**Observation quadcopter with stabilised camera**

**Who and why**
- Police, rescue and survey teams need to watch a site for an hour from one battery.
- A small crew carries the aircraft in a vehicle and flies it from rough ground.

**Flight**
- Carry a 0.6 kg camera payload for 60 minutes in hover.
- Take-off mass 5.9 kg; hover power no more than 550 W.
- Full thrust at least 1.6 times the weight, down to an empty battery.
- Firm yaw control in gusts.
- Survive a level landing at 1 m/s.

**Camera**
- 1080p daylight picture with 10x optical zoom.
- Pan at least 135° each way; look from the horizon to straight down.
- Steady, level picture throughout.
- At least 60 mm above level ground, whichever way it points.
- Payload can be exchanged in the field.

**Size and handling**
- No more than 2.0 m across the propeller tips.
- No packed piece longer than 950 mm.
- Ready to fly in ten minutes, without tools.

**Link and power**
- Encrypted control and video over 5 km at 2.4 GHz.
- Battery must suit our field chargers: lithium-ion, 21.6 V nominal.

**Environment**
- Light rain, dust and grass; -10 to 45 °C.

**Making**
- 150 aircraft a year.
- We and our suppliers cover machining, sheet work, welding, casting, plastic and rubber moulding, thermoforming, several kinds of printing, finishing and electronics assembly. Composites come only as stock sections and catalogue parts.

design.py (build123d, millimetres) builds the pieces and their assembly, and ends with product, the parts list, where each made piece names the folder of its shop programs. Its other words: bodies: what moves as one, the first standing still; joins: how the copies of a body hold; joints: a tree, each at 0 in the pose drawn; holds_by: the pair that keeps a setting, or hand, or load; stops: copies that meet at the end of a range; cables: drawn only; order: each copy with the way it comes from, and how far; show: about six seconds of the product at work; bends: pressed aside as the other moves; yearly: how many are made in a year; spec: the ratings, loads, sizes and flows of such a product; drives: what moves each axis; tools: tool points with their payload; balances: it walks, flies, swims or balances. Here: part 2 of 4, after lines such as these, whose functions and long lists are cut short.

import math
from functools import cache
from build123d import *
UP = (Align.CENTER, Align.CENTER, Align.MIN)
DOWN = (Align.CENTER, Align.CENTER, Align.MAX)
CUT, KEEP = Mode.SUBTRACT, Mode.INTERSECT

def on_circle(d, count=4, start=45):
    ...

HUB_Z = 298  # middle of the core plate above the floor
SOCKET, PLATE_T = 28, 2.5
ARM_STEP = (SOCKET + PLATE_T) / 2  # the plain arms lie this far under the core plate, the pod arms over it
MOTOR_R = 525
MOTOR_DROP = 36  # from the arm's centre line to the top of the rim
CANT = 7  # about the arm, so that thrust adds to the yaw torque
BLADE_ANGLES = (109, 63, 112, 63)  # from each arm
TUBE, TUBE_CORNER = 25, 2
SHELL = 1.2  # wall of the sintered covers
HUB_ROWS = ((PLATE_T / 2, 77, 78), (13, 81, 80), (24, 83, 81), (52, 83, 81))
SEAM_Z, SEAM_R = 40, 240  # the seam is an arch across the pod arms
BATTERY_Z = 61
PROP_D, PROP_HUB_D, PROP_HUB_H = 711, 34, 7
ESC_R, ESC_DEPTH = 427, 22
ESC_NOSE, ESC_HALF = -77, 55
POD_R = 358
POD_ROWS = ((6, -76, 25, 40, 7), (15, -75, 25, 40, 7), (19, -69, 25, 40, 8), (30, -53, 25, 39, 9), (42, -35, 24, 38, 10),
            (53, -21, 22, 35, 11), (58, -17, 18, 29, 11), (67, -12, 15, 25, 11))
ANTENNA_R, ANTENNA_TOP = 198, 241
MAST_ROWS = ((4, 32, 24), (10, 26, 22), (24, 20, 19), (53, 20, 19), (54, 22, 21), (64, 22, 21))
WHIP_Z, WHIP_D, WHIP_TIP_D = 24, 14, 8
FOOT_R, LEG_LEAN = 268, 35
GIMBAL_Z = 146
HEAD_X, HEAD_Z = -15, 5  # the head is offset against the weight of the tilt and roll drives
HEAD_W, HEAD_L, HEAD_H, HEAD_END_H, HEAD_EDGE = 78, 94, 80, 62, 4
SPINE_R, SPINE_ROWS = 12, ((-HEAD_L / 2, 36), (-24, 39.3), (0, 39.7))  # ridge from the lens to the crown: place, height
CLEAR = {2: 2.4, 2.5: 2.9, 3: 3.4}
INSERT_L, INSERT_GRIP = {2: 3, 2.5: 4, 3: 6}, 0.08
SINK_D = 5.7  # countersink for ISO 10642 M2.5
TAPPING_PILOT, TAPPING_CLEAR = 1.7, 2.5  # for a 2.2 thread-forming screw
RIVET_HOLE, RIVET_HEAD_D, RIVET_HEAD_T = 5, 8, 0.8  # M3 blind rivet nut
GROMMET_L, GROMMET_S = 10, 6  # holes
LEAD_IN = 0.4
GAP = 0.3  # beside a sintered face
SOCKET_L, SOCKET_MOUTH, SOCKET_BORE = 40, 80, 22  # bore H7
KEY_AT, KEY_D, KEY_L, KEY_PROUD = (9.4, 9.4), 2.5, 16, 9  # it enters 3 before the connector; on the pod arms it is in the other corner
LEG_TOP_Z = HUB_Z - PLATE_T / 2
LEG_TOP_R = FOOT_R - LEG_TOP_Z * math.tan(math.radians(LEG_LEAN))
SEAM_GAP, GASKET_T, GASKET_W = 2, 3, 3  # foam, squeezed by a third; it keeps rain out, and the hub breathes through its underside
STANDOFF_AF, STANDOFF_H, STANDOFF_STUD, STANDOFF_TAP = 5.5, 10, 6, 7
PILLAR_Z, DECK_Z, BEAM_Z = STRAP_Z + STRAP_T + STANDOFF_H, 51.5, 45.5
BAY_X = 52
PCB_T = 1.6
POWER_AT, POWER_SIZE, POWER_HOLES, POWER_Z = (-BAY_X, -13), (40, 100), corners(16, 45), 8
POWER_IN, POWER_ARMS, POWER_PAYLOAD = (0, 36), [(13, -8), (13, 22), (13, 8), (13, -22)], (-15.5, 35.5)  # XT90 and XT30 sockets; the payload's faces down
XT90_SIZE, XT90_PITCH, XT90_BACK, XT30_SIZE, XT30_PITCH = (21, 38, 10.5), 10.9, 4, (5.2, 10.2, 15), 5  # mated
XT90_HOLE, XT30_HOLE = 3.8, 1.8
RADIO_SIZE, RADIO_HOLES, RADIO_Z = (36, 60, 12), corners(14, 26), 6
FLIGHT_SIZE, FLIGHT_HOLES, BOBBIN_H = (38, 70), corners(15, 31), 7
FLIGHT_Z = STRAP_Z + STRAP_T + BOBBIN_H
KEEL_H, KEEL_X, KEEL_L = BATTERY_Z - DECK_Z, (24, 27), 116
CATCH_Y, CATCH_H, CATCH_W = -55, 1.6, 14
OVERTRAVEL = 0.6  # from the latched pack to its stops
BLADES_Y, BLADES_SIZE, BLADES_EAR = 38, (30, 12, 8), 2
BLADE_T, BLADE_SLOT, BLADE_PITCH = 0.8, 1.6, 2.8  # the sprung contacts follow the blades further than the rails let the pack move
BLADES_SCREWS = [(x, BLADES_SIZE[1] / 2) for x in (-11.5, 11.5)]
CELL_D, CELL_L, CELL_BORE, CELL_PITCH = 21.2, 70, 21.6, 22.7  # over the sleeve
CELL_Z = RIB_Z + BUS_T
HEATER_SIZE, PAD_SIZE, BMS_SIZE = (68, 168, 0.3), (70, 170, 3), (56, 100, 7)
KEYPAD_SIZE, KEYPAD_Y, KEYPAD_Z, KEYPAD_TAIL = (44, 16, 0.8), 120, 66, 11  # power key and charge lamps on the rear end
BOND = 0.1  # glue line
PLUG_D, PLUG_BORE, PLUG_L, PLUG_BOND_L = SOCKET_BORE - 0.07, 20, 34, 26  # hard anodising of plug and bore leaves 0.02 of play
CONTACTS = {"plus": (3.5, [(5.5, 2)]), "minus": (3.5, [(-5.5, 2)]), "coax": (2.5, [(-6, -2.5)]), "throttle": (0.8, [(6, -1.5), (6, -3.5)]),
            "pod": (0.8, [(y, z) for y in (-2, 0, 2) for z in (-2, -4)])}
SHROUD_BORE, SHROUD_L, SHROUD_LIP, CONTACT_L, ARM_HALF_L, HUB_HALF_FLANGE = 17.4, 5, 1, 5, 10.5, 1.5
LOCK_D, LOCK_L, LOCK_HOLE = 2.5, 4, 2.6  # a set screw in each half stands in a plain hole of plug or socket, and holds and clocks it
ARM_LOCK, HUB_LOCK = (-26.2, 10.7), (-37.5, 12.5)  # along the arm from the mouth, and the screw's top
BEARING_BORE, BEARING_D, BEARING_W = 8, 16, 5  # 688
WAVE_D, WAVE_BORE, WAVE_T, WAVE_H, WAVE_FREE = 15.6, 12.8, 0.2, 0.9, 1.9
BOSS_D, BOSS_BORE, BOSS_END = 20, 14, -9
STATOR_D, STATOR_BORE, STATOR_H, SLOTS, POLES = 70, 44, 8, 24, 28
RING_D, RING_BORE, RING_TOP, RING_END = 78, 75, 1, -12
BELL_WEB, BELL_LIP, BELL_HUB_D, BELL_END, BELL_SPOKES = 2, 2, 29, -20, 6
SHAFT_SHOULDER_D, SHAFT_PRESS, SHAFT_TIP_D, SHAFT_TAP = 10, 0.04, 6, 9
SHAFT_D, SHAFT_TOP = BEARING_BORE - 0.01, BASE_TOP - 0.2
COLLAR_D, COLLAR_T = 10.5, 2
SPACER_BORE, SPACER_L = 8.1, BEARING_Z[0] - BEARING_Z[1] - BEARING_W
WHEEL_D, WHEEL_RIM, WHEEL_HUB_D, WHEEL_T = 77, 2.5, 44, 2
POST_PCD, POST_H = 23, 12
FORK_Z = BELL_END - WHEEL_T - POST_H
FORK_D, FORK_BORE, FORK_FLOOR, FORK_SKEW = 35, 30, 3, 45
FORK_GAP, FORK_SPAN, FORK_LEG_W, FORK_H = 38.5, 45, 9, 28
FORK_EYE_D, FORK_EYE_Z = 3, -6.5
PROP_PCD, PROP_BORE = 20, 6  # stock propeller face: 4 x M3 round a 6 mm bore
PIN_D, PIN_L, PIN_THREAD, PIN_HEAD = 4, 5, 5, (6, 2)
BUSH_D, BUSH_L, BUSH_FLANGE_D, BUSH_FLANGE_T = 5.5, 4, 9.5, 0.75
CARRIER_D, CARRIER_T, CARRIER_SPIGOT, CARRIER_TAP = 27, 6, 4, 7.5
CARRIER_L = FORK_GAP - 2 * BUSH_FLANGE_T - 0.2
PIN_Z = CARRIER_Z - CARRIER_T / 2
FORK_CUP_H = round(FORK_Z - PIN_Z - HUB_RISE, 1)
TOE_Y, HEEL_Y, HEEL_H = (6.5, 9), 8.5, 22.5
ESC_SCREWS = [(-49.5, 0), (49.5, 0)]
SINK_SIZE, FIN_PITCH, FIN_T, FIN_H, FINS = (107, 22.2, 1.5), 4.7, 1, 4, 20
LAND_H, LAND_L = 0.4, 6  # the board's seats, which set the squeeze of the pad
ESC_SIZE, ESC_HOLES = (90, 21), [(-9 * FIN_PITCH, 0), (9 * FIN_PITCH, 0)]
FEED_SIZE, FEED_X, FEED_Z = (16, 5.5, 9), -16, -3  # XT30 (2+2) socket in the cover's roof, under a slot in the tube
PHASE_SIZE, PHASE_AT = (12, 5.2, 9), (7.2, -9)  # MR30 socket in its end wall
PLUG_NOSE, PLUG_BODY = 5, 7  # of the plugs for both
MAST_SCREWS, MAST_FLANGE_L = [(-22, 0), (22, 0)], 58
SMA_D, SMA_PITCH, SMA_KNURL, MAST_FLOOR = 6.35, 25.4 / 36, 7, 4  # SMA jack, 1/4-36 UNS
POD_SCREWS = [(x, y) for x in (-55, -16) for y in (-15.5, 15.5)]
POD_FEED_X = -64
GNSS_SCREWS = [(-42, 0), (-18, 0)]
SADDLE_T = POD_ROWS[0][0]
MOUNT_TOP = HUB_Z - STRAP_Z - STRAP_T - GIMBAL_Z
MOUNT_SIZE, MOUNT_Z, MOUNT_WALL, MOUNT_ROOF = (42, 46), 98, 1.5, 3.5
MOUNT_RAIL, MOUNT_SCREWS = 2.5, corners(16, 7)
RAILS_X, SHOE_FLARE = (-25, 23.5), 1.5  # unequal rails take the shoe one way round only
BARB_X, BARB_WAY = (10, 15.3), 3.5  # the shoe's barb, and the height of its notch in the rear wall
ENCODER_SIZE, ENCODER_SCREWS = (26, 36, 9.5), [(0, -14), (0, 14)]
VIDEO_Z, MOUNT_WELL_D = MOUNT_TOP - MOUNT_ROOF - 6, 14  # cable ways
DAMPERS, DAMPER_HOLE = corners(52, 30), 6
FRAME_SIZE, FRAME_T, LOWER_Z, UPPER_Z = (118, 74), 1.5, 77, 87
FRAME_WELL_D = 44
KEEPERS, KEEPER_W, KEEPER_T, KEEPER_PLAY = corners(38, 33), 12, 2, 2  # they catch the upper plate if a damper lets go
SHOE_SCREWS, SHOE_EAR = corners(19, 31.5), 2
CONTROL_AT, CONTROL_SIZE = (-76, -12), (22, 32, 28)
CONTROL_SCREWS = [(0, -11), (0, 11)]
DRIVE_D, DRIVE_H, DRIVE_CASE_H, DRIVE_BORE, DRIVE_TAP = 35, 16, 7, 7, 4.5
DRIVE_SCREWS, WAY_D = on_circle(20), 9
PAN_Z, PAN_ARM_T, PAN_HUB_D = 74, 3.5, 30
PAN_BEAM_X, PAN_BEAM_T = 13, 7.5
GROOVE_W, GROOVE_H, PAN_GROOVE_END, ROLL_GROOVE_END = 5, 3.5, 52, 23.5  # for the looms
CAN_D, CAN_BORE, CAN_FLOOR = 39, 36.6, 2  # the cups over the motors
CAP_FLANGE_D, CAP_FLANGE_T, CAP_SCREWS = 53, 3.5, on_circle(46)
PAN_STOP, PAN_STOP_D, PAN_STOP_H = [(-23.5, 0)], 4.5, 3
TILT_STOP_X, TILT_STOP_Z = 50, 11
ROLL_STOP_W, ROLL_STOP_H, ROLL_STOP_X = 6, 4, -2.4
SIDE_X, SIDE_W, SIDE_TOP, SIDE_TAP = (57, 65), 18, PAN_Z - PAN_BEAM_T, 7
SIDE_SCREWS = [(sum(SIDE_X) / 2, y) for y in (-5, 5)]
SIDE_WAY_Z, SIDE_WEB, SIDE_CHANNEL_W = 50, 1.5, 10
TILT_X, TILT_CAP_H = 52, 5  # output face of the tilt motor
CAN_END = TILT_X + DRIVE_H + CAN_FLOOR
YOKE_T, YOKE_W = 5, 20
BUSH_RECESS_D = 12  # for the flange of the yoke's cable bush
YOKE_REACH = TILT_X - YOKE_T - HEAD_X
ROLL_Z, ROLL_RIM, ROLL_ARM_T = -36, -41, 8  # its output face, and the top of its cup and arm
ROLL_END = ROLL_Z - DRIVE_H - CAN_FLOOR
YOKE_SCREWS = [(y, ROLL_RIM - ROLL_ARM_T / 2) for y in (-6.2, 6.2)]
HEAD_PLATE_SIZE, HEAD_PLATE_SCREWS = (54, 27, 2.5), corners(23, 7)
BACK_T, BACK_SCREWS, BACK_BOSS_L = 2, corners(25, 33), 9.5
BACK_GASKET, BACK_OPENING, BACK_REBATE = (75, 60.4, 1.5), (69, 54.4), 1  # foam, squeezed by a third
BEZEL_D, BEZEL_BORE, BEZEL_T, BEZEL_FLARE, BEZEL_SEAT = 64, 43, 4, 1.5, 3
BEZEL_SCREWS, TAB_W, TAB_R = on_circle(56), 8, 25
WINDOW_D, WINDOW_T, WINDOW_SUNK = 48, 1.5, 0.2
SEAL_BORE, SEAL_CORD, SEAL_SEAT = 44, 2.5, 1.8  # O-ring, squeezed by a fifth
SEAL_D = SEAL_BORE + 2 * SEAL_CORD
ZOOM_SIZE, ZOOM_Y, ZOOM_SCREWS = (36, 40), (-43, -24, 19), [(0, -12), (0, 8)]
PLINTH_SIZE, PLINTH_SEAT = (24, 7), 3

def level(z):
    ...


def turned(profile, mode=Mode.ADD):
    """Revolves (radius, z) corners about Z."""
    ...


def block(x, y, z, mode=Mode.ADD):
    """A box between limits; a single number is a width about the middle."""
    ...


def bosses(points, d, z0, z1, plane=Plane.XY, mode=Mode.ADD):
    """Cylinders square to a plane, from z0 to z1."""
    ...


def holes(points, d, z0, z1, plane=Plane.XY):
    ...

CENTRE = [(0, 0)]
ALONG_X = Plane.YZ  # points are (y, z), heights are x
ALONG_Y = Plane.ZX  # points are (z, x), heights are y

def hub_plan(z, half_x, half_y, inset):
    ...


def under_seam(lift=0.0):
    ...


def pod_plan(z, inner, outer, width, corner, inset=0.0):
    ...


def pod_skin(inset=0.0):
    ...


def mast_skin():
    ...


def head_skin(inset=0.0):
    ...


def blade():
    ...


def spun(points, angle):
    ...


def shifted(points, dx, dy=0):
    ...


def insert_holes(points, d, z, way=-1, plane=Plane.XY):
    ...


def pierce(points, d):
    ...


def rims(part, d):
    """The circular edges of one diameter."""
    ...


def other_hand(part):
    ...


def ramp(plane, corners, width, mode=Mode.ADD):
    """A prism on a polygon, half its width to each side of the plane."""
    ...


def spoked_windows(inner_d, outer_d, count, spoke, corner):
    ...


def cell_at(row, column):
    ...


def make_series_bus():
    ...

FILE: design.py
def make_motor_shaft():
    tip = FORK_Z - FORK_FLOOR
    with BuildPart() as shaft:
        bosses(CENTRE, SHAFT_D, BOSS_END, SHAFT_TOP)
        bosses(CENTRE, SHAFT_SHOULDER_D, RING_END, BOSS_END)
        bosses(CENTRE, BEARING_BORE + SHAFT_PRESS, BELL_END + 0.5, RING_END)
        bosses(CENTRE, SHAFT_TIP_D - 0.05, tip, RING_END)
        ends = [rims(shaft, SHAFT_D).sort_by(Axis.Z)[-1], *(rims(shaft, d).sort_by(Axis.Z)[0] for d in (BEARING_BORE + SHAFT_PRESS, SHAFT_TIP_D - 0.05))]
        chamfer(ends, LEAD_IN)
        holes(CENTRE, 3, SHAFT_TOP - SHAFT_TAP, SHAFT_TOP)
    return shaft.part


def make_shaft_collar():
    with BuildPart() as collar:
        bosses(CENTRE, COLLAR_D, 0, COLLAR_T)
        holes(CENTRE, CLEAR[3], 0, COLLAR_T)
    return collar.part


def make_bearing_spacer():
    with BuildPart() as spacer:
        bosses(CENTRE, SHAFT_SHOULDER_D, 0, SPACER_L)
        holes(CENTRE, SPACER_BORE, 0, SPACER_L)
    return spacer.part


def make_grip_ring():
    with BuildPart() as wheel:
        with BuildSketch():
            Circle(WHEEL_D / 2)
            add(spoked_windows(WHEEL_HUB_D, WHEEL_D - 2 * WHEEL_RIM, 4, 3, 2), mode=CUT)
            pierce(on_circle(POST_PCD), CLEAR[3])
            pierce(CENTRE, SHAFT_TIP_D + 0.3)
        extrude(amount=WHEEL_T)
    return wheel.part


def fork_legs(heel):
    """Both legs in plan, reaching so far to the side away from the blade."""
    with BuildSketch() as legs:
        with PolarLocations(0, 2), Locations((0, FORK_LEG_W / 2)):
            Rectangle(FORK_SPAN / 2, FORK_LEG_W / 2 + heel, align=(Align.MIN, Align.MAX))
        fillet(legs.vertices().filter_by(lambda v: abs(v.X) > FORK_GAP / 2), 1)
    return legs.sketch


def make_fork_ccw():
    with BuildPart() as fork:
        extrude(fork_legs(FORK_LEG_W / 2), -FORK_H)
        extrude(fork_legs(HEEL_Y), -HEEL_H)
        block(FORK_GAP, FORK_D, (-FORK_H, 0), CUT)
        with BuildSketch() as plan:
            Circle(FORK_D / 2)
            add(fork_legs(HEEL_Y))
            fillet(plan.vertices().filter_by(lambda v: abs(math.hypot(v.X, v.Y) - FORK_D / 2) < 0.01), 3.2)
        extrude(amount=-FORK_CUP_H)
        holes(CENTRE, FORK_BORE, -FORK_CUP_H, -FORK_FLOOR)
        holes(CENTRE, SHAFT_TIP_D, -FORK_FLOOR, 0)
        holes(on_circle(POST_PCD), CLEAR[3], -FORK_FLOOR, 0)
        holes([(0, PIN_Z - FORK_Z)], BUSH_D, -FORK_SPAN, FORK_SPAN, ALONG_X)  # H7
        holes([(0, FORK_EYE_Z)], FORK_EYE_D, -FORK_SPAN, FORK_SPAN, ALONG_X)
    return fork.part


def make_fork_cw():
    return other_hand(make_fork_ccw())


def make_carrier_ccw():
    end, reach = CARRIER_L / 2, FORK_SPAN / 2
    ear = [(0, -FORK_LEG_W / 2), (end, -FORK_LEG_W / 2), (end, TOE_Y[0]), (reach, TOE_Y[0]), (reach, TOE_Y[1]), (0, TOE_Y[1])]
    with BuildPart() as carrier:
        with BuildSketch() as plan:
            Circle(CARRIER_D / 2)
            with PolarLocations(0, 2):
                Polygon(*ear, align=None)
            fillet(plan.vertices().filter_by(lambda v: abs(math.hypot(v.X, v.Y) - CARRIER_D / 2) < 0.01), 3.5)
            fillet(plan.vertices().filter_by(lambda v: abs(math.hypot(v.X, v.Y) - math.hypot(end, TOE_Y[0])) < 0.01), 1.6)
        extrude(amount=-CARRIER_T)
        bosses(CENTRE, PROP_BORE - 0.05, 0, CARRIER_SPIGOT)
        chamfer(carrier.faces().sort_by(Axis.Z)[-1].edges(), LEAD_IN)
        holes(on_circle(PROP_PCD), 3, -CARRIER_T, 0)
        for s in (1, -1):
            holes([(0, -CARRIER_T / 2)], 3, s * end, s * (end - CARRIER_TAP), ALONG_X)
    return carrier.part


def make_carrier_cw():
    return other_hand(make_carrier_ccw())


def make_controller_cover():
    """Closed above and round its sockets; it drains past the heat sink."""
    seat, inside, ceiling = -ESC_DEPTH + SINK_SIZE[2], ESC_HALF - SHELL, -1
    with BuildPart() as cover:
        with BuildSketch(Plane.XZ):
            Polygon((ESC_NOSE, 0), (-ESC_HALF - 2, -ESC_DEPTH), (ESC_HALF, -ESC_DEPTH), (ESC_HALF, 0), align=None)
        extrude(amount=TUBE / 2, both=True)
        fillet(cover.edges().filter_by(lambda e: e.bounding_box().size.Z > 1), TUBE_CORNER)
        with BuildSketch(Plane.XZ):
            Polygon((ESC_NOSE + 3.2, ceiling), (-inside, seat), (-inside, -ESC_DEPTH), (inside, -ESC_DEPTH), (inside, ceiling), align=None)
        extrude(amount=TUBE / 2 - SHELL, both=True, mode=CUT)
        bosses(ESC_SCREWS, 6.5, seat, 0)
        bosses(ESC_SCREWS, RIVET_HEAD_D + 2.6, -RIVET_HEAD_T - SHELL, 0)
        with Locations(ESC_SCREWS[0]):
            block(SHELL, TUBE - 1, (seat + 6, 0))
        block((ESC_SCREWS[1][0], ESC_HALF - 1), 4, (seat, 0))
        holes(ESC_SCREWS, CLEAR[3], seat, 0)
        holes(ESC_SCREWS, RIVET_HEAD_D + GAP, -RIVET_HEAD_T, 0)
        with Locations((FEED_X, 0)):
            block(FEED_SIZE[0] + 2 * BOND, FEED_SIZE[1] + 2 * BOND, (ceiling, 0), CUT)
        with Locations((0, *PHASE_AT)):
            block((inside - 1, ESC_HALF), PHASE_SIZE[1] + 2 * BOND, PHASE_SIZE[0] + 2 * BOND, CUT)
    return cover.part


def make_heat_sink():
    length, width, t = SINK_SIZE
    with BuildPart() as sink:
        block(length, width, (0, t))
        with GridLocations(FIN_PITCH, 0, FINS, 1):
            block(FIN_T, width, (-FIN_H, 0))
        with GridLocations(length - FIN_T, 0, 2, 1):
            block(FIN_T, width, (-FIN_H, 0))
        with Locations(*ESC_HOLES):
            block(LAND_L, width, (t, t + LAND_H))
            block(FIN_PITCH, width, (-FIN_H / 2, 0))
        holes(ESC_HOLES, 2, -FIN_H, t + LAND_H)
        holes(ESC_SCREWS, CLEAR[3], 0, t)
    return sink.part


def make_antenna_bracket():
    top = MAST_ROWS[-1][0]
    with BuildPart() as mast:
        with BuildSketch():
            RectangleRounded(MAST_FLANGE_L, TUBE, 7)
        extrude(amount=MAST_ROWS[0][0])
        add(mast_skin())
        holes(CENTRE, WHIP_D + 0.6, WHIP_Z, top)
        holes(CENTRE, WHIP_D, 0, WHIP_Z - MAST_FLOOR)
        holes(CENTRE, SMA_KNURL - INSERT_GRIP, 0, WHIP_Z)
        block((0, 20), 11, (WHIP_Z + 1, MAST_ROWS[3][0] - 1), CUT)  # window on the outer face
        holes(MAST_SCREWS, CLEAR[3], 0, top)
        holes(MAST_SCREWS, RIVET_HEAD_D + 2 * GAP, 0, RIVET_HEAD_T)
    return mast.part


def make_pod_saddle():
    with BuildPart() as saddle:
        extrude(pod_plan(-SADDLE_T, *POD_ROWS[0][1:], 0.5), 2 * SADDLE_T, dir=(0, 0, 1))
        block(200, TUBE + 2 * BOND, (-SADDLE_T, 0), CUT)
        block((16, 40), 50, (-SADDLE_T, 0), CUT)
        with BuildSketch():  # windows
            for x, length in ((POD_FEED_X + 5, 24), (-30, 15), (3, 32)):
                with Locations((x, 0)):
                    RectangleRounded(length, 17, 3)
        extrude(amount=SADDLE_T, mode=CUT)
        holes(GNSS_SCREWS, TAPPING_PILOT, 0, SADDLE_T)
        holes(POD_SCREWS, TAPPING_CLEAR, 0, SADDLE_T)
        holes(POD_SCREWS, 4.6, -SADDLE_T, SADDLE_T - 2)
        for x, y in POD_SCREWS:
            block((x - 2.3, x + 2.3), (0, y), (-SADDLE_T, 0), CUT)
    return saddle.part


def make_pod():
    with BuildPart() as room:
        add(pod_skin(SHELL + 0.2))
        for x, y in POD_SCREWS:
            with BuildSketch(), Locations((x, y + math.copysign(4, y))):
                SlotCenterToCenter(8, 5.5, rotation=90)
            extrude(amount=SADDLE_T + 7, mode=CUT)
    with BuildPart() as pod:
        add(pod_skin())
        chamfer(pod.faces().sort_by(Axis.Z)[-1].edges(), 0.8)
        add(room.part, mode=CUT)
        holes(POD_SCREWS, TAPPING_PILOT, SADDLE_T, SADDLE_T + 5.5)
    return pod.part


# Gimbal


def make_payload_mount():
    (w, l), h = MOUNT_SIZE, MOUNT_TOP - MOUNT_Z
    with BuildPart() as mount:
        with BuildSketch(), Locations((sum(RAILS_X) / 2, 0)):
            RectangleRounded(RAILS_X[1] - RAILS_X[0], l, 2)
        extrude(amount=MOUNT_RAIL)
        with BuildSketch():
            RectangleRounded(w, l, 3)
        extrude(amount=h)
        with BuildSketch():
            RectangleRounded(w - 2 * MOUNT_WALL, l - 2 * MOUNT_WALL, 4.5)
        extrude(amount=h - MOUNT_ROOF, mode=CUT)
        block((BARB_X[0] - SHOE_FLARE, BARB_X[1] + SHOE_FLARE), (0, l), (0, BARB_WAY), CUT)
        holes(MOUNT_SCREWS, 2.5, h - MOUNT_ROOF, h)
        holes(ENCODER_SCREWS, 2, h - MOUNT_ROOF, h)
        holes(CENTRE, MOUNT_WELL_D, 0, h)
        holes([(0, VIDEO_Z - MOUNT_Z)], GROMMET_S, -w, 0, ALONG_X)
    return mount.part


def make_payload_shoe():
    """Slides forward along the mount's rails until the barb rises in front of it."""
    x, y, seat = MOUNT_SIZE[0] / 2, MOUNT_SIZE[1] / 2, MOUNT_Z - UPPER_Z - FRAME_T
    width, top, mouth = 2 * (3 - RAILS_X[0]), seat + MOUNT_RAIL + 3, -y - 0.5
    slot_w, slot_h = RAILS_X[1] - RAILS_X[0] + 2 * GAP, MOUNT_RAIL + GAP
    with BuildPart() as shoe:
        with BuildSketch():
            RectangleRounded(width, FRAME_SIZE[1] - 3, 4)
        extrude(amount=SHOE_EAR)
        block(width, (mouth, y + 3), (0, top))
        block(2 * (x + GAP), (mouth, y), (seat, top), CUT)
        for place, flare in ((mouth, SHOE_FLARE), (mouth + 2 * SHOE_FLARE, 0), (y, 0)):  # slots for the rails, flared at the mouth
            with BuildSketch(ALONG_Y.offset(place)), Locations((seat + slot_h / 2, sum(RAILS_X) / 2)):
                Rectangle(slot_h + 2 * flare, slot_w + 2 * flare)
        loft(ruled=True, mode=CUT)
        holes(CENTRE, FRAME_WELL_D, 0, seat)
        block((-14, BARB_X[1] + 0.7), (-y - 1, 0), (SHOE_EAR, seat), CUT)
        front, face, under = -y - 8, -y - GAP, seat - GAP
        block((-x, -14), (-y - 4, -y), (0, seat - SHOE_FLARE))
        block((-15.5, -11), (front, face), (0, under))
        block((-11, BARB_X[1]), (front, face), (under - 2.4, under))  # catch: a finger presses its end down
        ramp(ALONG_X, [(front, under - 1.2), (front + 2.4, under), (front, under)], width, CUT)
        ramp(ALONG_X.offset(sum(BARB_X) / 2), [(front, under - 1.2), (face, under - 1.2), (face, seat + CATCH_H), (face - 1.5, seat + CATCH_H)], BARB_X[1] - BARB_X[0])
        block((-width, 0), 8, (SHOE_EAR + 1, seat - 1.5), CUT)  # way for the gimbal's lead
        holes(SHOE_SCREWS, CLEAR[2.5], 0, SHOE_EAR)
    return shoe.part


def make_keeper():
    """Screwed on the lower plate, it hooks over the upper plate's edge, toward -Y, without touching."""
    edge, lip = FRAME_SIZE[1] / 2 - KEEPERS[0][1], UPPER_Z - LOWER_Z + KEEPER_PLAY
    web, foot = edge + KEEPER_PLAY, UPPER_Z - LOWER_Z - FRAME_T - KEEPER_PLAY
    with BuildPart() as keeper:
        block(KEEPER_W, (-3, web + KEEPER_T), (-FRAME_T, lip + KEEPER_T))
        fillet(keeper.edges().filter_by(Axis.X).group_by(Axis.Y)[-1], 1.5)
        block(KEEPER_W, (-3, web), (foot, lip), CUT)
        block(KEEPER_W, (-3, edge + BOND), (-FRAME_T, 0), CUT)
        holes(CENTRE, TAPPING_PILOT, 0, foot)
    return keeper.part


def frame_plan():
    with BuildSketch() as plan:
        RectangleRounded(*FRAME_SIZE, 7)
        with Locations((-41, 0), (41, 0)):
            RectangleRounded(22, 44, 5, mode=CUT)
        pierce(DAMPERS, DAMPER_HOLE)
    return plan.sketch


def make_upper_plate():
    with BuildPart() as plate:
        with BuildSketch():
            add(frame_plan())
            pierce(CENTRE, FRAME_WELL_D)
            pierce(SHOE_SCREWS, CLEAR[2.5])
        extrude(amount=FRAME_T)
    return plate.part


def make_lower_plate():
    with BuildPart() as plate:
        with BuildSketch():
            add(frame_plan())
            with Locations((CONTROL_AT[0] + 5, CONTROL_AT[1])):
                RectangleRounded(CONTROL_SIZE[0] + 10, CONTROL_SIZE[1], 2)
            with Locations((0, -27), (0, 27)):
                SlotOverall(50, 8, mode=CUT)
            pierce(CENTRE, CAN_BORE)
            pierce(KEEPERS, TAPPING_CLEAR)
            pierce(CAP_SCREWS + PAN_STOP + shifted(CONTROL_SCREWS, *CONTROL_AT), CLEAR[2.5])
        extrude(amount=FRAME_T)
    return plate.part


CAP_H = PAN_Z + DRIVE_H + CAN_FLOOR - LOWER_Z - FRAME_T


def make_pan_cap():
    with BuildPart() as cap:
        bosses(CENTRE, CAP_FLANGE_D, 0, CAP_FLANGE_T)
        bosses(CENTRE, CAN_D, 0, CAP_H)
        holes(CENTRE, CAN_BORE, 0, CAP_H - CAN_FLOOR)
        chamfer(rims(cap, CAN_BORE).sort_by(Axis.Z)[0], LEAD_IN)
        holes(CENTRE, WAY_D, 0, CAP_H)
        holes(DRIVE_SCREWS, CLEAR[2.5], 0, CAP_H)
        holes(CAP_SCREWS + PAN_STOP, 2.5, 0, CAP_FLANGE_T)
    return cap.part


def make_pan_arm():
    with BuildPart() as arm:
        with BuildSketch() as plan:
            Circle(PAN_HUB_D / 2)
            RectangleRounded(SIDE_X[1], SIDE_W, 1, align=(Align.MIN, Align.CENTER))
            fillet(plan.vertices().filter_by(lambda v: abs(math.hypot(v.X, v.Y) - PAN_HUB_D / 2) < 0.01), 6)
            pierce(CENTRE, WAY_D)
        extrude(amount=-PAN_BEAM_T)
        block((-PAN_HUB_D, PAN_BEAM_X), PAN_HUB_D, (-PAN_BEAM_T, -PAN_ARM_T), CUT)
        with BuildSketch(level(-PAN_BEAM_T)):
            SlotOverall(2 * PAN_GROOVE_END, GROOVE_W)
        extrude(amount=GROOVE_H, mode=CUT)
        with Locations(Plane.YX.offset(PAN_ARM_T)), Locations(*DRIVE_SCREWS):
            CounterSinkHole(CLEAR[2.5] / 2, SINK_D / 2, counter_sink_angle=90)
        with Locations(*SIDE_SCREWS):
            CounterSinkHole(CLEAR[2.5] / 2, SINK_D / 2, counter_sink_angle=90)
    return arm.part


def make_side_arm():
    with BuildPart() as arm:
        with BuildSketch(Plane.YZ.offset(SIDE_X[0])) as side:
            Circle(CAN_D / 2)
            Rectangle(SIDE_W, SIDE_TOP, align=(Align.CENTER, Align.MIN))
            fillet(side.vertices().filter_by(lambda v: 1 < v.Y < CAN_D / 2), 5)
        extrude(amount=SIDE_X[1] - SIDE_X[0])
        bosses(CENTRE, CAN_D, TILT_STOP_X, CAN_END, ALONG_X)
        holes(CENTRE, CAN_BORE, TILT_STOP_X, CAN_END - CAN_FLOOR, ALONG_X)
        block((TILT_STOP_X, TILT_X + 1), 2 * CAN_D, (-CAN_D, TILT_STOP_Z), CUT)  # leaves a hood whose ends stop the yoke
        holes(CENTRE, WAY_D, TILT_X, CAN_END, ALONG_X)
        holes(DRIVE_SCREWS, CLEAR[2.5], TILT_X, CAN_END, ALONG_X)
        with BuildSketch(Plane.YZ.offset(SIDE_X[0] + SIDE_WEB)), Locations((0, SIDE_WAY_Z - 5)):  # cable channel
            SlotCenterToCenter(10, SIDE_CHANNEL_W, rotation=90)
        extrude(amount=10, mode=CUT)
        holes([(0, SIDE_WAY_Z)], GROMMET_S, *SIDE_X, ALONG_X)
        holes(SIDE_SCREWS, 2.5, SIDE_TOP - SIDE_TAP, SIDE_TOP)
    return arm.part


def make_tilt_cap():
    with BuildPart() as cap:
        bosses(CENTRE, CAN_D, 0, TILT_CAP_H)
        fillet(cap.faces().sort_by(Axis.Z)[-1].edges(), 1.5)
        holes(CENTRE, CAN_D - 3, 0, TILT_CAP_H - SHELL)
        bosses(DRIVE_SCREWS, 7.5, 0, TILT_CAP_H)
        holes(DRIVE_SCREWS, CLEAR[2.5], 0, TILT_CAP_H)
        holes(DRIVE_SCREWS, 5.2, TILT_CAP_H - 2, TILT_CAP_H)
        block(4, (0, CAN_D), (0, TILT_CAP_H - 1.6), CUT)  # way for the lead
    return cap.part


def make_tilt_yoke():
    """It lies on its inner face and reaches toward -Y, to the end of the roll arm."""
    drop = ROLL_ARM_T - ROLL_RIM - HEAD_Z
    with BuildPart() as yoke:
        with BuildSketch() as plan:
            Circle(DRIVE_D / 2)
            RectangleRounded(YOKE_W, drop, 1, align=(Align.CENTER, Align.MAX))
            fillet(plan.vertices().filter_by(lambda v: -DRIVE_D / 2 < v.Y < -1), 5)
            pierce(CENTRE, WAY_D)
        extrude(amount=YOKE_T)
        holes(CENTRE, BUSH_RECESS_D, 0, GROOVE_H)
        block(GROOVE_W, (-drop, 0), (0, GROOVE_H), CUT)
        with Locations(Plane.YX), Locations(*DRIVE_SCREWS):
            CounterSinkHole(CLEAR[2.5] / 2, SINK_D / 2, counter_sink_angle=90)
        with Locations(level(YOKE_T)), Locations(*shifted(YOKE_SCREWS, 0, HEAD_Z)):
            CounterSinkHole(CLEAR[2.5] / 2, SINK_D / 2, counter_sink_angle=90)
    return yoke.part


def make_roll_arm():
    under = ROLL_RIM - ROLL_ARM_T
    with BuildPart() as arm:
        with BuildSketch(level(under)) as plan:
            Circle(CAN_D / 2)
            Rectangle(YOKE_REACH, YOKE_W, align=(Align.MIN, Align.CENTER))
            fillet(plan.vertices().filter_by(lambda v: 1 < v.X < CAN_D / 2), 5)
        extrude(amount=ROLL_ARM_T)
        bosses(CENTRE, CAN_D, ROLL_END, ROLL_RIM)
        with BuildSketch(level(ROLL_RIM)):  # tab that stops the head
            Circle(CAN_D / 2)
            Rectangle(CAN_D, ROLL_STOP_W, align=(Align.MIN, Align.CENTER), mode=KEEP)
        extrude(amount=ROLL_STOP_H)
        holes(CENTRE, CAN_BORE, ROLL_END + CAN_FLOOR, ROLL_Z)
        holes(CENTRE, WAY_D, ROLL_END, ROLL_Z)
        holes(DRIVE_SCREWS, CLEAR[2.5], ROLL_END, ROLL_Z)
        with BuildSketch(level(under)), Locations((YOKE_REACH, 0)):
            SlotOverall(2 * (YOKE_REACH - ROLL_GROOVE_END), GROOVE_W)
        extrude(amount=GROOVE_H, mode=CUT)
        holes(YOKE_SCREWS, 2.5, YOKE_REACH - SIDE_TAP, YOKE_REACH, ALONG_X)
    return arm.part


def make_head_plate():
    with BuildPart() as plate:
        with BuildSketch():
            RectangleRounded(*HEAD_PLATE_SIZE[:2], 6)
            pierce(CENTRE, WAY_D)
            pierce(DRIVE_SCREWS + HEAD_PLATE_SCREWS, CLEAR[2.5])
        extrude(amount=HEAD_PLATE_SIZE[2])
    return plate.part


def back_opening():
    """What the gasket's ledge and the screw bosses leave open."""
    with BuildSketch() as opening:
        Rectangle(*BACK_OPENING)
        with Locations(*[(x + math.copysign(5, x), z + math.copysign(5, z)) for z, x in BACK_SCREWS]):
            RectangleRounded(18, 18, 3, mode=CUT)
    return opening.sketch


def make_head_shell():
    front, back, seat = -HEAD_L / 2, HEAD_L / 2 - BACK_T, ROLL_Z + HEAD_PLATE_SIZE[2]
    well, bed = CAN_D + 2, -ZOOM_SIZE[1] / 2
    with BuildSketch() as recess:  # for the head plate and the roll motor
        RectangleRounded(HEAD_PLATE_SIZE[0] + 2 * GAP, HEAD_PLATE_SIZE[1] + 2 * GAP, 6)
        Circle(well / 2)
    floor = offset(recess.sketch, SHELL)
    with BuildPart() as room:
        add(head_skin(SHELL))
        block(100, (front - 1, front + 1.5), 100, CUT)
        holes(CENTRE, BEZEL_D - 1, front, front + 5, ALONG_Y)  # leaves a ring round the window
        extrude(level(seat + 3) * floor, -12, mode=CUT)
        holes(HEAD_PLATE_SCREWS, 7, seat, seat + 6)
        with Locations(*ZOOM_SCREWS):  # leaves the zoom block's plinths
            block(*PLINTH_SIZE, (seat, bed), CUT)
        block(100, (back - BACK_REBATE - 1.5, back - BACK_REBATE), 100, CUT)  # leaves the gasket's ledge
        with BuildSketch(ALONG_Y.offset(back - BACK_BOSS_L)):
            for z, x in BACK_SCREWS:
                with Locations((z + math.copysign(6, z), x + math.copysign(6, x))):
                    RectangleRounded(18, 18, 3)
        extrude(amount=BACK_BOSS_L - BACK_REBATE, mode=CUT)
        extrude(Plane.XZ.offset(-back) * back_opening(), 4)
    with BuildPart() as shell:
        add(head_skin())
        for s in (1, -1):
            for y, z in SPINE_ROWS:
                with BuildSketch(ALONG_Y.offset(y)), Locations(Pos(s * (z - SPINE_R), 0) * Rot(0, 0, 90 + 90 * s)):
                    Circle(SPINE_R)
            loft()
        with BuildSketch(ALONG_Y.offset(front - BEZEL_T)), Locations((TAB_R + 5.5, 0), (-TAB_R - 5.5, 0)):  # ribs that key the bezel
            RectangleRounded(10.4, TAB_W, 2.5)
        extrude(amount=30)
        add(room.part, mode=CUT)
        block(100, (back, HEAD_L), 100, CUT)
        extrude(level(seat) * recess.sketch, -12, mode=CUT)
        for s in (1, -1):  # stops for the roll arm's tab
            block((ROLL_STOP_X - 4, ROLL_STOP_X), (s * (DRIVE_D / 2 + 0.5), s * (well / 2 + 0.5)), (ROLL_RIM + 2, seat))
        holes(CENTRE, BEZEL_BORE - 1, front, ZOOM_Y[1], ALONG_Y)
        holes(CENTRE, WINDOW_D + 2, front, front + WINDOW_SUNK + WINDOW_T, ALONG_Y)
        insert_holes(BEZEL_SCREWS, 2, front, 1, ALONG_Y)
        insert_holes(HEAD_PLATE_SCREWS, 2.5, seat, 1)
        holes(BACK_SCREWS, TAPPING_PILOT, back - BACK_BOSS_L + 1, back, ALONG_Y)
        holes(CENTRE, PAN_HUB_D - 4, seat, seat + 1.8)  # over the roll rotor's screws
        holes(CENTRE, DRIVE_BORE, seat, bed)
        holes(ZOOM_SCREWS, CLEAR[2], seat, bed)
        holes(ZOOM_SCREWS, 4.4, seat, bed - PLINTH_SEAT)
    return shell.part


def make_head_back():
    inner, outer = HEAD_L / 2 - BACK_T, HEAD_L / 2
    with BuildPart() as back:
        add(head_skin())
        block(100, (inner, outer), 100, KEEP)
        for s in (1, -1):  # lips that locate it in the shell
            edge = BACK_OPENING[0] / 2 - GAP
            block((s * edge, s * (edge - 1.5)), (inner - 3, inner), 36)
        holes(BACK_SCREWS, TAPPING_CLEAR, inner, outer, ALONG_Y)
    return back.part


def make_head_gasket():
    with BuildPart() as gasket:
        with BuildSketch():
            RectangleRounded(*BACK_GASKET[:2], 3)
            add(back_opening(), mode=CUT)
            pierce([(x, z) for z, x in BACK_SCREWS], TAPPING_CLEAR)
        extrude(amount=BACK_GASKET[2])
    return gasket.part

def make_bezel():
    with BuildPart() as bezel:
        bosses(CENTRE, BEZEL_D, 0, BEZEL_T)
        holes(CENTRE, BEZEL_BORE, 0, BEZEL_T)
        chamfer(rims(bezel, BEZEL_BORE).sort_by(Axis.Z)[-1], BEZEL_FLARE)
        with BuildSketch(), Locations((0, TAB_R + 10), (0, -TAB_R - 10)):
            RectangleRounded(TAB_W + 0.6, 20, 2.5)
        extrude(amount=BEZEL_T, mode=CUT)
        holes(CENTRE, SEAL_D, 0, SEAL_SEAT)
        holes(BEZEL_SCREWS, CLEAR[2], 0, BEZEL_T)
        holes(BEZEL_SCREWS, 4.4, BEZEL_SEAT, BEZEL_T)
    return bezel.part


# Bought parts, bare boards and the pack pad


@cache
def make_propeller_ccw():
    with BuildPart() as prop:
        Cylinder(PROP_HUB_D / 2, PROP_HUB_H, rotation=(0, 0, 90))
        with PolarLocations(0, 2):
            add(blade())
        holes(CENTRE, PROP_BORE, -PROP_HUB_H, PROP_HUB_H)
        holes(on_circle(PROP_PCD, start=0), 3.2, -PROP_HUB_H, PROP_HUB_H)
    return prop.part


def make_propeller_cw():
    return other_hand(make_propeller_ccw())


COIL_R, TOOTH_W = (25, 33), 2.8


def make_stator():
    with BuildPart() as stator:
        with BuildSketch():
            Circle(STATOR_D / 2)
            Circle(STATOR_D / 2 - 1.5, mode=CUT)
            with PolarLocations(STATOR_D / 2, SLOTS, 180 / SLOTS):
                Rectangle(5, 2, mode=CUT)
            Circle(COIL_R[0] - 0.5)
            with PolarLocations(sum(COIL_R) / 2, SLOTS):
                Rectangle(10, TOOTH_W)
            pierce(CENTRE, STATOR_BORE)
        extrude(amount=-STATOR_H)
    return stator.part


def make_winding():
    with BuildPart() as coil:
        with BuildSketch(Plane.YZ.offset(COIL_R[0])), Locations((0, -STATOR_H / 2)):
            RectangleRounded(6.2, STATOR_H + 4, 2)
            Rectangle(TOOTH_W, STATOR_H, mode=CUT)
        extrude(amount=COIL_R[1] - COIL_R[0])
    with BuildPart() as winding:
        turned([(COIL_R[0] + 0.5, 1), (COIL_R[0] + 3, 1), (COIL_R[0] + 3, 3), (COIL_R[0] + 0.5, 3)])  # links between the coils
        with PolarLocations(0, SLOTS):
            add(coil.part)
    return winding.part


def make_magnet_ring():
    with BuildPart() as ring:
        with BuildSketch():
            Circle(RING_BORE / 2)
            Circle(STATOR_D / 2 + 0.5, mode=CUT)
            with PolarLocations(RING_BORE / 2, POLES):
                Rectangle(6, 1.5, mode=CUT)
        extrude(amount=-STATOR_H)
        turned([(RING_BORE / 2, RING_END), (RING_D / 2, RING_END), (RING_D / 2, RING_TOP), (RING_BORE / 2, RING_TOP)])
    return ring.part


def sleeve(d, bore, z0, z1):
    with BuildPart() as part:
        bosses(CENTRE, d, z0, z1)
        holes(CENTRE, bore, z0, z1)
    return part.part


def slab(size, corner=1, points=(), d=0):
    with BuildPart() as part:
        with BuildSketch():
            RectangleRounded(*size[:2], corner)
            if points:
                pierce(points, d)
        extrude(amount=size[2])
    return part.part


def make_outer_ring():
    with BuildPart() as ring:
        add(sleeve(BEARING_D, 11, 0, BEARING_W))
        chamfer(rims(ring, BEARING_D), 0.3)
    return ring.part


def make_inner_ring():
    with BuildPart() as ring:
        add(sleeve(10.6, BEARING_BORE, 0, BEARING_W))
        chamfer(rims(ring, BEARING_BORE), 0.2)
    return ring.part


def make_wave_washer():
    rise = (WAVE_H - WAVE_T) / 2
    edges = [Edge.make_spline([(x, y, rise + rise * math.cos(3 * math.atan2(y, x))) for x, y in on_circle(d, 36, 0)], periodic=True) for d in (WAVE_BORE, WAVE_D)]
    with BuildPart() as washer:
        extrude(Face.make_surface_from_curves(*edges), WAVE_T, dir=(0, 0, 1))
    return washer.part


def make_teeter_bush():
    r, bore, end = BUSH_D / 2 + 0.02, PIN_D / 2 + 0.02, BUSH_FLANGE_T - BUSH_L
    with BuildPart() as bush:
        turned([(bore, BUSH_FLANGE_T), (BUSH_FLANGE_D / 2, BUSH_FLANGE_T), (BUSH_FLANGE_D / 2, 0), (r, 0), (r, end + 0.5), (r - 0.3, end), (bore, end)])
    return bush.part


def make_fork_pin():
    head_d, head_h = PIN_HEAD
    with BuildPart() as pin:
        bosses(CENTRE, 3, -PIN_THREAD, 0)
        bosses(CENTRE, PIN_D - 0.02, 0, PIN_L)
        bosses(CENTRE, head_d, PIN_L, PIN_L + head_h)
        chamfer([rims(pin, 3).sort_by(Axis.Z)[0], rims(pin, head_d).sort_by(Axis.Z)[-1]], 0.3)
        with BuildSketch(level(PIN_L + head_h)):
            RegularPolygon(1, 6, major_radius=False)
        extrude(amount=-1.5, mode=CUT)
    return pin.part


def rubber_buffer(d, height):
    with BuildPart() as buffer:
        Cone(0.42 * d, d / 2, height, align=DOWN)
    return buffer.part


def standoff(length, stud=0):
    with BuildPart() as post:
        with BuildSketch():
            RegularPolygon(STANDOFF_AF / 2, 6, major_radius=False)
        extrude(amount=length)
        holes(CENTRE, 3, length - STANDOFF_TAP, length)
        if stud:
            bosses(CENTRE, 3, -stud, 0)
        else:
            holes(CENTRE, 3, 0, STANDOFF_TAP)
    return post.part


def poles(pitch, places=CENTRE):
    return [(x, y + s * pitch / 2) for x, y in places for s in (1, -1)]


def make_power_board():
    with BuildPart() as board:
        add(slab((*POWER_SIZE, PCB_T), 4, POWER_HOLES, 2.7))
        holes(shifted(spun(poles(XT90_PITCH), 90), *POWER_IN), XT90_HOLE, 0, PCB_T)
        holes(poles(XT30_PITCH, [*POWER_ARMS, POWER_PAYLOAD]), XT30_HOLE, 0, PCB_T)
    return board.part


def make_flight_board():
    return slab((*FLIGHT_SIZE, PCB_T), 4, FLIGHT_HOLES, 2.2)


def make_controller_board():
    return slab((*ESC_SIZE, PCB_T), 1, ESC_HOLES, 2.2)


def make_pack_pad():
    return slab(PAD_SIZE, 6)


def make_gasket():
    with BuildPart() as gasket:
        extrude(hub_plan(0, *HUB_ROWS[-1][1:], GAP), 2 * SEAM_Z, dir=(0, 0, 1))
        extrude(hub_plan(0, *HUB_ROWS[-1][1:], GAP + GASKET_W), 2 * SEAM_Z, dir=(0, 0, 1), mode=CUT)
        add(under_seam(GASKET_T - SEAM_GAP), mode=KEEP)
        add(under_seam(-SEAM_GAP), mode=CUT)
    return gasket.part


def make_socket_seal():
    with BuildPart() as seal:
        block(SOCKET + 2 * GASKET_T, (0, GASKET_W), (0, SOCKET + GASKET_T))
        fillet(seal.edges().filter_by(Axis.Y).group_by(Axis.Z)[-1], GASKET_T - 0.5)
        block(SOCKET, (0, GASKET_W), (0, SOCKET), CUT)
    return seal.part


def make_keypad():
    with BuildPart() as keypad:
        add(slab(KEYPAD_SIZE, 3))
        bosses([(-13, 0)], 10, 0, KEYPAD_SIZE[2] + 0.5)  # key
        bosses([(5 * k, 0) for k in range(4)], 2.5, 0, KEYPAD_SIZE[2] + 0.3)  # lamps
    return keypad.part


def make_cell():
    with BuildPart() as cell:
        turned([(0, 0), (CELL_D / 2, 0), (CELL_D / 2, CELL_L - 0.5), (4.5, CELL_L - 0.5), (4.5, CELL_L), (0, CELL_L)])
    return cell.part


def make_dowel():
    with BuildPart() as dowel:
        Cylinder(KEY_D / 2, KEY_L, align=UP)
        chamfer(rims(dowel, KEY_D), 0.2)
    return dowel.part


def make_window():
    with BuildPart() as window:
        Cylinder(WINDOW_D / 2, WINDOW_T, align=UP)
    return window.part


def make_window_seal():
    with BuildPart() as seal:
        Torus((SEAL_BORE + SEAL_CORD) / 2, SEAL_CORD / 2)
    return seal.part


def make_protection_board():
    w, l, h = BMS_SIZE
    with BuildPart() as board:
        add(slab((w, l, PCB_T), 3))
        block(w - 16, (-10, l / 2 - 12), (0, h))  # switches under their heat spreader
        block(14, (-36, -22), (0, h / 2))
    return board.part


def blade_connector(male):
    """Its seat is z = 0 and its mating face y = 0; the body lies toward +Y."""
    w, l, h = BLADES_SIZE
    with BuildPart() as half:
        block(w, (0, l), (0, h))
        for pitch, count, length in ((BLADE_PITCH, 6, 7), (7 * BLADE_PITCH, 2, 3)):  # power blades, and the linked pair that tells the pack it is seated
            with Locations((0, 0, KEEL_H / 2)), GridLocations(pitch, 0, count, 1):
                if male:
                    block(BLADE_T, (-length, 0), 4)
                else:
                    block(BLADE_SLOT, (0, length + GAP), 5, CUT)
        holes(BLADES_SCREWS, TAPPING_CLEAR, 0, h)
        holes(BLADES_SCREWS, 4.6, BLADES_EAR, h)
    return half.part


def make_arm_connector():
    """From the socket's mouth. Its pins stand back in a shroud, whose lip seats on the plug's end."""
    lip, floor = -PLUG_L - SHROUD_LIP, SHROUD_L - PLUG_L
    with BuildPart() as half:
        bosses(CENTRE, PLUG_BORE - BOND, -PLUG_L, ARM_HALF_L - PLUG_L, ALONG_X)
        bosses(CENTRE, SOCKET_BORE - 1, lip, -PLUG_L, ALONG_X)
        holes(CENTRE, SHROUD_BORE, lip, floor, ALONG_X)
        for d, places in CONTACTS.values():
            bosses(places, d, floor - CONTACT_L, floor, ALONG_X)
        holes([(ARM_LOCK[0], 0)], LOCK_D, ARM_LOCK[1] - LOCK_L, SOCKET)
    return half.part


def make_hub_connector():
    """From the socket's mouth. Its nose enters the shroud before the contacts meet."""
    shoulder, face = -PLUG_L - SHROUD_LIP - GAP, SHROUD_L - PLUG_L - GAP
    with BuildPart() as half:
        bosses(CENTRE, SHROUD_BORE - GAP, shoulder, face, ALONG_X)
        chamfer(half.faces().sort_by(Axis.X)[-1].edges(), LEAD_IN)
        bosses(CENTRE, SOCKET_BORE - BOND, -SOCKET_L, shoulder, ALONG_X)
        bosses(CENTRE, SOCKET_BORE + 3, -SOCKET_L - HUB_HALF_FLANGE, -SOCKET_L, ALONG_X)
        for d, places in CONTACTS.values():
            holes(places, d, face - CONTACT_L, face, ALONG_X)
        holes([(HUB_LOCK[0], 0)], LOCK_D, HUB_LOCK[1] - LOCK_L, SOCKET)
    return half.part


def lead_connector(size, plug):
    """A keyed socket that stands on z = 0, or its plug as mated."""
    w, t, h = size
    with BuildSketch(level(h)) as nose:
        Rectangle(w - 1.6 + 0.04 * plug, t - 1.6)
        chamfer(nose.vertices().group_by(Axis.X)[0], 1)
    with BuildPart() as half:
        block(w, t, (h, h + PLUG_BODY) if plug else (0, h))
        extrude(nose.sketch, -PLUG_NOSE, mode=Mode.ADD if plug else CUT)
    return half.part


def make_main_connector():
    """A board socket with its cable plug, lying toward +Y and drawn mated as one piece."""
    w, l, h = XT90_SIZE
    pins = spun(poles(XT90_PITCH), 90)
    with BuildPart() as pair:
        block(w, (-XT90_BACK, l - XT90_BACK), (0, h))
        chamfer(pair.edges().filter_by(Axis.Y).group_by(Axis.X)[0], h / 4)  # keyed on the minus side
        bosses(pins, XT90_HOLE - 0.25, -PCB_T - 1, 0)
        bosses([(h / 2, x) for x, _ in pins], 6, l - XT90_BACK, l - XT90_BACK + 6, ALONG_Y)  # solder cups
    return pair.part


def xt_pair(size, pitch, hole):
    """A board socket with its cable plug, drawn mated as one piece."""
    with BuildPart() as pair:
        block(*size[:2], (0, size[2]))
        chamfer(pair.edges().filter_by(Axis.Z).group_by(Axis.Y)[0], size[0] / 4)  # keyed on the minus side
        bosses(poles(pitch), hole - 0.25, -PCB_T - 1, 0)
        bosses(poles(pitch), size[0] / 2, size[2], size[2] + size[0] / 2)  # solder cups
    return pair.part


def snap_button(d, tube, bore, width, length, t=0.5, stand=3.2):
    seat = math.sqrt(bore**2 - width**2) / 2 - 0.05
    z, flat = seat - t / 2, d / 2 + 2
    back = flat + t / 2 - length
    with BuildPart() as clip:
        with BuildSketch(Plane.XZ):
            with BuildLine():
                FilletPolyline((flat, z), (-flat, z), (back, 2.4), (back, -2.4), (-flat, -z), (flat, -z), radius=1.8)
            trace(line_width=t)
        extrude(amount=width / 2, both=True)
        bosses(CENTRE, d, z, tube / 2 + stand)
        fillet(clip.faces().sort_by(Axis.Z)[-1].edges(), 0.35 * d)
    return clip.part


def make_rivet_nut():
    with BuildPart() as nut:
        r = RIVET_HOLE / 2 - 0.05
        turned([(1.85, RIVET_HEAD_T), (RIVET_HEAD_D / 2, RIVET_HEAD_T), (RIVET_HEAD_D / 2, 0), (r, 0), (r, -7.8), (r - 0.4, -8.2), (1.5, -8.2), (1.5, -4.5), (1.85, -4.5)])
    return nut.part


def grommet(hole, panel):
    """The panel lies from z = 0 down."""
    r, bore, lip = hole / 2, hole - 2, 1.5
    with BuildPart() as ring:
        turned([(bore / 2, lip), (r + 1, lip), (r + lip, 0), (r, 0), (r, -panel), (r + lip, -panel), (r + 1, -panel - lip), (bore / 2, -panel - lip)])
    return ring.part


def cable_bush(panel):
    with BuildPart() as bush:
        turned([(DRIVE_BORE / 2, 1), (WAY_D / 2 + 1, 1), (WAY_D / 2 + 1, 0), (WAY_D / 2 + 0.02, 0), (WAY_D / 2 + 0.02, -panel), (DRIVE_BORE / 2, -panel)])
    return bush.part


def make_antenna_jack():
    with BuildPart() as jack:
        bosses(CENTRE, 9, -MAST_FLOOR - 2, -MAST_FLOOR)
        bosses(CENTRE, SMA_KNURL, -MAST_FLOOR, 0)
        bosses(CENTRE, SMA_D, 0, 6)
        bosses(CENTRE, 3.5, -MAST_FLOOR - 8, 0)
    return jack.part


def make_antenna():
    length = ANTENNA_TOP - WHIP_Z
    with BuildPart() as whip:
        turned([(0, 7), (SMA_D / 2, 7), (SMA_D / 2, 0), (WHIP_D / 2, 0), (WHIP_D / 2, 38), (WHIP_D / 2 - 0.5, 40), (WHIP_TIP_D / 2, length), (0, length)])
        with Locations(Pos(0, 0, length - 2) * Rot(0, 45, 0)):
            block(30, 30, (0, 20), CUT)
    return whip.part


def make_gnss_receiver():
    with BuildPart() as unit:
        block((-48, 14), 22, (0, PCB_T))
        block((-37, -23), 16, (0, 4.5))
        bosses(CENTRE, 18.5, 0, 54)  # helix
        fillet(unit.faces().sort_by(Axis.Z)[-1].edges(), 3)
        holes(GNSS_SCREWS, TAPPING_CLEAR, 0, PCB_T)
    return unit.part


def make_bobbin():
    with BuildPart() as bobbin:
        turned([(0, 0), (3, 0), (3, 2), (2.4, BOBBIN_H / 2), (3, BOBBIN_H - 2), (3, BOBBIN_H), (0, BOBBIN_H)])
        holes(CENTRE, 2, 0, 3.1)
        holes(CENTRE, 2, BOBBIN_H - 3.1, BOBBIN_H)
    return bobbin.part


def make_damper():
    gap, neck = (UPPER_Z - LOWER_Z - FRAME_T) / 2, DAMPER_HOLE / 2
    with BuildPart() as damper:
        with BuildSketch(Plane.XZ):
            with BuildLine():
                ThreePointArc((4.5, -gap), (6.5, 0), (4.5, gap))
                for s in (1, -1):
                    Polyline(*[(r, s * z) for r, z in ((4.5, gap), (neck, gap), (neck, gap + FRAME_T), (5.5, gap + FRAME_T), (5, gap + FRAME_T + 2), (2, gap + FRAME_T + 2), (2, gap - 1))])
                ThreePointArc((2, 1 - gap), (4.8, 0), (2, gap - 1))
            make_face()
        revolve(axis=Axis.Z)
    return damper.part


def make_drive_case():
    with BuildPart() as case:
        add(sleeve(DRIVE_D, DRIVE_BORE + 3.1, -DRIVE_CASE_H, 0))
        chamfer(rims(case, DRIVE_D), 0.6)
        holes(DRIVE_SCREWS, 2.5, -DRIVE_TAP, 0)
    return case.part


def make_drive_rotor():
    with BuildPart() as rotor:
        bosses(CENTRE, DRIVE_D, -DRIVE_H, -DRIVE_CASE_H - 0.3)
        chamfer(rotor.edges().filter_by(GeomType.CIRCLE), 0.6)
        bosses(CENTRE, DRIVE_BORE + 3, -DRIVE_H, -1)
        holes(CENTRE, DRIVE_BORE, -DRIVE_H, 0)
        holes(DRIVE_SCREWS, 2.5, -DRIVE_H, DRIVE_TAP - DRIVE_H)
    return rotor.part


def make_gimbal_controller():
    w, l, h = CONTROL_SIZE
    with BuildPart() as unit:
        add(slab(CONTROL_SIZE, 1.5))
        for z in ((2, h / 2 - 1), (h / 2 + 1, h - 2)):  # two bays in its front
            block(w - 4, (-l / 2, 1 - l / 2), z, CUT)
        holes(CONTROL_SCREWS, 2.5, 0, DRIVE_TAP)
        block(8, 18, (h - 4, h), CUT)
    return unit.part


def make_payload_plug():
    with BuildPart() as plug:
        add(slab((14, 24, 5), 2))
        block(8.04, 18, (-4, 0))
        with Locations((-24, 4, 1)):  # pull tab
            add(slab((40, 12, 1), 4))
    return plug.part


def make_zoom_block():
    lens, front, back = ZOOM_Y
    with BuildPart() as camera:
        block(ZOOM_SIZE[0], (front, back), ZOOM_SIZE[1])
        chamfer(camera.edges().filter_by(Axis.Y), 2)
        bosses(CENTRE, 39, lens, front, ALONG_Y)
        for step, d in enumerate((35, 29, 23), 1):  # baffles before the front element
            holes(CENTRE, d, lens, lens + 1.5 * step, ALONG_Y)
        with Locations((0, lens + 18, 0)):
            Sphere(17)
        holes(ZOOM_SCREWS, 2, -ZOOM_SIZE[1] / 2, 4 - ZOOM_SIZE[1] / 2)
    return camera.part


@cache
def screw(name):
    """A standard screw by its name, such as ISO7380 M3x8."""
    standard, size = name.split()
    d, length = map(float, size.lstrip("M").split("x"))
    with BuildPart() as part:
        turned([(0, 0), (d / 2, 0), (d / 2, 0.12 * d - length), (0.38 * d, -length), (0, -length)])
        if standard == "ISO4762":
            top = d
            bosses(CENTRE, {2: 3.8, 2.5: 4.5, 3: 5.5}[d], 0, top)
        elif standard == "ISO4026":
            top = 0
        elif standard == "ISO10642":
            top = 0
            Cone(d / 2, 1.12 * d, 0.62 * d, align=DOWN)
        else:
            top = 0.55 * d if standard == "ISO7380" else 0.8 * d
            bosses(CENTRE, 1.9 * d, 0, top)
            fillet(part.faces().sort_by(Axis.Z)[-1].edges(), 0.47 * d)
        with BuildSketch(level(top)):
            RegularPolygon(0.36 * d, 6)
        extrude(amount=-0.4 * d, mode=CUT)
    return part.part


@cache
def insert(d):
    return sleeve(d + 1, d, -INSERT_L[d], 0)


def make_nut():
    with BuildPart() as nut:
        with BuildSketch():
            RegularPolygon(2.5, 6, major_radius=False)
            pierce(CENTRE, 2.5)
        extrude(amount=2)
    return nut.part


# Places

ARM_NAMES = ("right", "rear", "left", "front")
HANDS = (1, -1, 1, -1)  # 1 turns anticlockwise from above
FLIP = Rot(180, 0, 0)
TO_RIGHT, TO_LEFT, TO_FRONT, TO_BACK = Rot(0, 90, 0), Rot(0, -90, 0), Rot(90, 0, 0), Rot(-90, 0, 0)  # where +Z points

HUB = Pos(0, 0, HUB_Z)
ARMS = [Rot(0, 0, 90 * k) * Pos(0, 0, HUB_Z - hand * ARM_STEP) for k, hand in enumerate(HANDS)]
MOUTHS = [arm * Pos(SOCKET_MOUTH, 0, 0) for arm in ARMS]
TIPS = [arm * Pos(MOTOR_R, 0, -MOTOR_DROP) for arm in ARMS]
MOTORS = [tip * Rot(hand * CANT, 0, 0) for tip, hand in zip(TIPS, HANDS)]
PROPS = [motor * Rot(0, 0, angle) for motor, angle in zip(MOTORS, BLADE_ANGLES)]
ROTORS = [prop * Rot(0, 0, -hand * FORK_SKEW) for prop, hand in zip(PROPS, HANDS)]
PINS = [rotor * Rot(0, 0, a) * Pos(0, 0, PIN_Z) for rotor in ROTORS for a in (0, 180)]
ESCS = [arm * Pos(ESC_R, 0, -TUBE / 2) for arm in ARMS]
FEEDS = [esc * Pos(FEED_X, 0, FEED_Z) for esc in ESCS]
PHASES = [esc * Pos(ESC_HALF - PHASE_SIZE[2], *PHASE_AT) * TO_RIGHT for esc in ESCS]
MASTS = [arm * Pos(ANTENNA_R, 0, TUBE / 2) for arm in ARMS[1::2]]
PODS = [arm * Pos(POD_R, 0, TUBE / 2) for arm in ARMS[1::2]]
HIPS = [Rot(0, 0, 45 + 90 * k) * Pos(LEG_TOP_R, 0, LEG_TOP_Z) for k in range(4)]
LEGS = [Rot(0, 0, 45 + 90 * k) * Pos(FOOT_R, 0, 0) * Rot(0, -LEG_LEAN, 0) for k in range(4)]
POWER, RADIO, FLIGHT = HUB * Pos(*POWER_AT, POWER_Z), HUB * Pos(BAY_X, 0, RADIO_Z), HUB * Pos(0, 0, FLIGHT_Z)
BATTERY = HUB * Pos(0, 0, BATTERY_Z)
DECK_PLUG, PACK_PLUG = HUB * Pos(0, BLADES_Y + OVERTRAVEL, DECK_Z), BATTERY * Pos(0, BLADES_Y, 0) * FLIP
GIMBAL = Pos(0, 0, GIMBAL_Z)
HEAD = GIMBAL * Pos(HEAD_X, 0, HEAD_Z)
YOKE = GIMBAL * Location(ALONG_X.offset(TILT_X - YOKE_T))
FACE, BACK = HEAD * Pos(0, -HEAD_L / 2, 0) * TO_FRONT, HEAD * Pos(0, HEAD_L / 2, 0) * TO_BACK
CONTROL = GIMBAL * Pos(*CONTROL_AT, LOWER_Z + FRAME_T)
DRIVES = PAN_DRIVE, TILT_DRIVE, ROLL_DRIVE = GIMBAL * Pos(0, 0, PAN_Z + DRIVE_H), GIMBAL * Pos(TILT_X + DRIVE_H, 0, 0) * TO_RIGHT, HEAD * Pos(0, 0, ROLL_Z - DRIVE_H) * FLIP
WALL_HOLES = [GIMBAL * Pos(-MOUNT_SIZE[0] / 2, 0, VIDEO_Z) * TO_LEFT, GIMBAL * Pos(SIDE_X[0], 0, SIDE_WAY_Z) * TO_LEFT]


def at(frames, part, points=CENTRE, z=0.0, turn=Rot()):
    """Copies of a part at the same points of one frame or several."""
    return [frame * Pos(*p, z) * turn * part for frame in (frames if isinstance(frames, list) else [frames]) for p in points]


def cell_place(row, column):
    """Groups of 2 x 3 cells stand up and down in turn; the series runs back along the left side and returns along the right."""
    plus_up = (row // 2 + column // 3) % 2
    return BATTERY * Pos(*cell_at(row, column), CELL_Z) * (Pos() if plus_up else Pos(0, 0, CELL_L) * FLIP)


# Every machine screw goes in with medium thread lock.
SCREWS = {
    "Core screw": "ISO7380 M2.5x6", "Belly screw": "ISO7380 M2.5x6", "Strap screw": "ISO7380 M2.5x6", "Mount screw": "ISO7380 M2.5x5",
    "Encoder screw": "ISO4762 M2x12", "Leg screw": "ISO7380 M3x8", "Power board screw": "ISO7380 M2.5x5", "Radio screw": "ISO7380 M2.5x16",
    "Bobbin screw": "ISO4762 M2x4", "Flight board screw": "ISO4762 M2x4", "Lid screw": "ISO7380 M3x10", "Connector screw": "TAPPING 2.2x6.5",
    "Battery screw": "ISO7380 M3x8", "Motor screw": "ISO4762 M3x8", "Collar screw": "ISO7380 M3x8", "Dome screw": "ISO4762 M2.5x8",
    "Fork screw": "ISO4762 M3x25", "Propeller screw": "ISO7380 M3x12", "Standoff screw": "ISO7380 M3x8", "Controller screw": "ISO4762 M2x5",
    "Cover screw": "ISO7380 M3x30", "Antenna screw": "ISO7380 M3x14", "Receiver screw": "TAPPING 2.2x6.5", "Pod screw": "TAPPING 2.2x6.5",
    "Shoe screw": "ISO7380 M2.5x6", "Cap screw": "ISO7380 M2.5x5", "Gimbal controller screw": "ISO7380 M2.5x5", "Pan case screw": "ISO7380 M2.5x5",
    "Pan rotor screw": "ISO10642 M2.5x6", "Side arm screw": "ISO10642 M2.5x12", "Tilt case screw": "ISO7380 M2.5x8", "Tilt rotor screw": "ISO10642 M2.5x8",
    "Yoke screw": "ISO10642 M2.5x10", "Roll case screw": "ISO7380 M2.5x8", "Roll rotor screw": "ISO7380 M2.5x6", "Zoom block screw": "ISO4762 M2x6",
    "Head screw": "TAPPING 2.2x9.5", "Bezel screw": "ISO4762 M2x6", "Stop screw": "ISO4762 M2.5x8", "Head plate screw": "ISO7380 M2.5x6", "Keeper screw": "TAPPING 2.2x6.5",
}
LOCK_SCREW = f"ISO4026 M{LOCK_D}x{LOCK_L}"

if __name__ == "__main__":
    S = {name: screw(size) for name, size in SCREWS.items()}
    series_bus, rivet_nut, xt30 = make_series_bus(), make_rivet_nut(), xt_pair(XT30_SIZE, XT30_PITCH, XT30_HOLE)
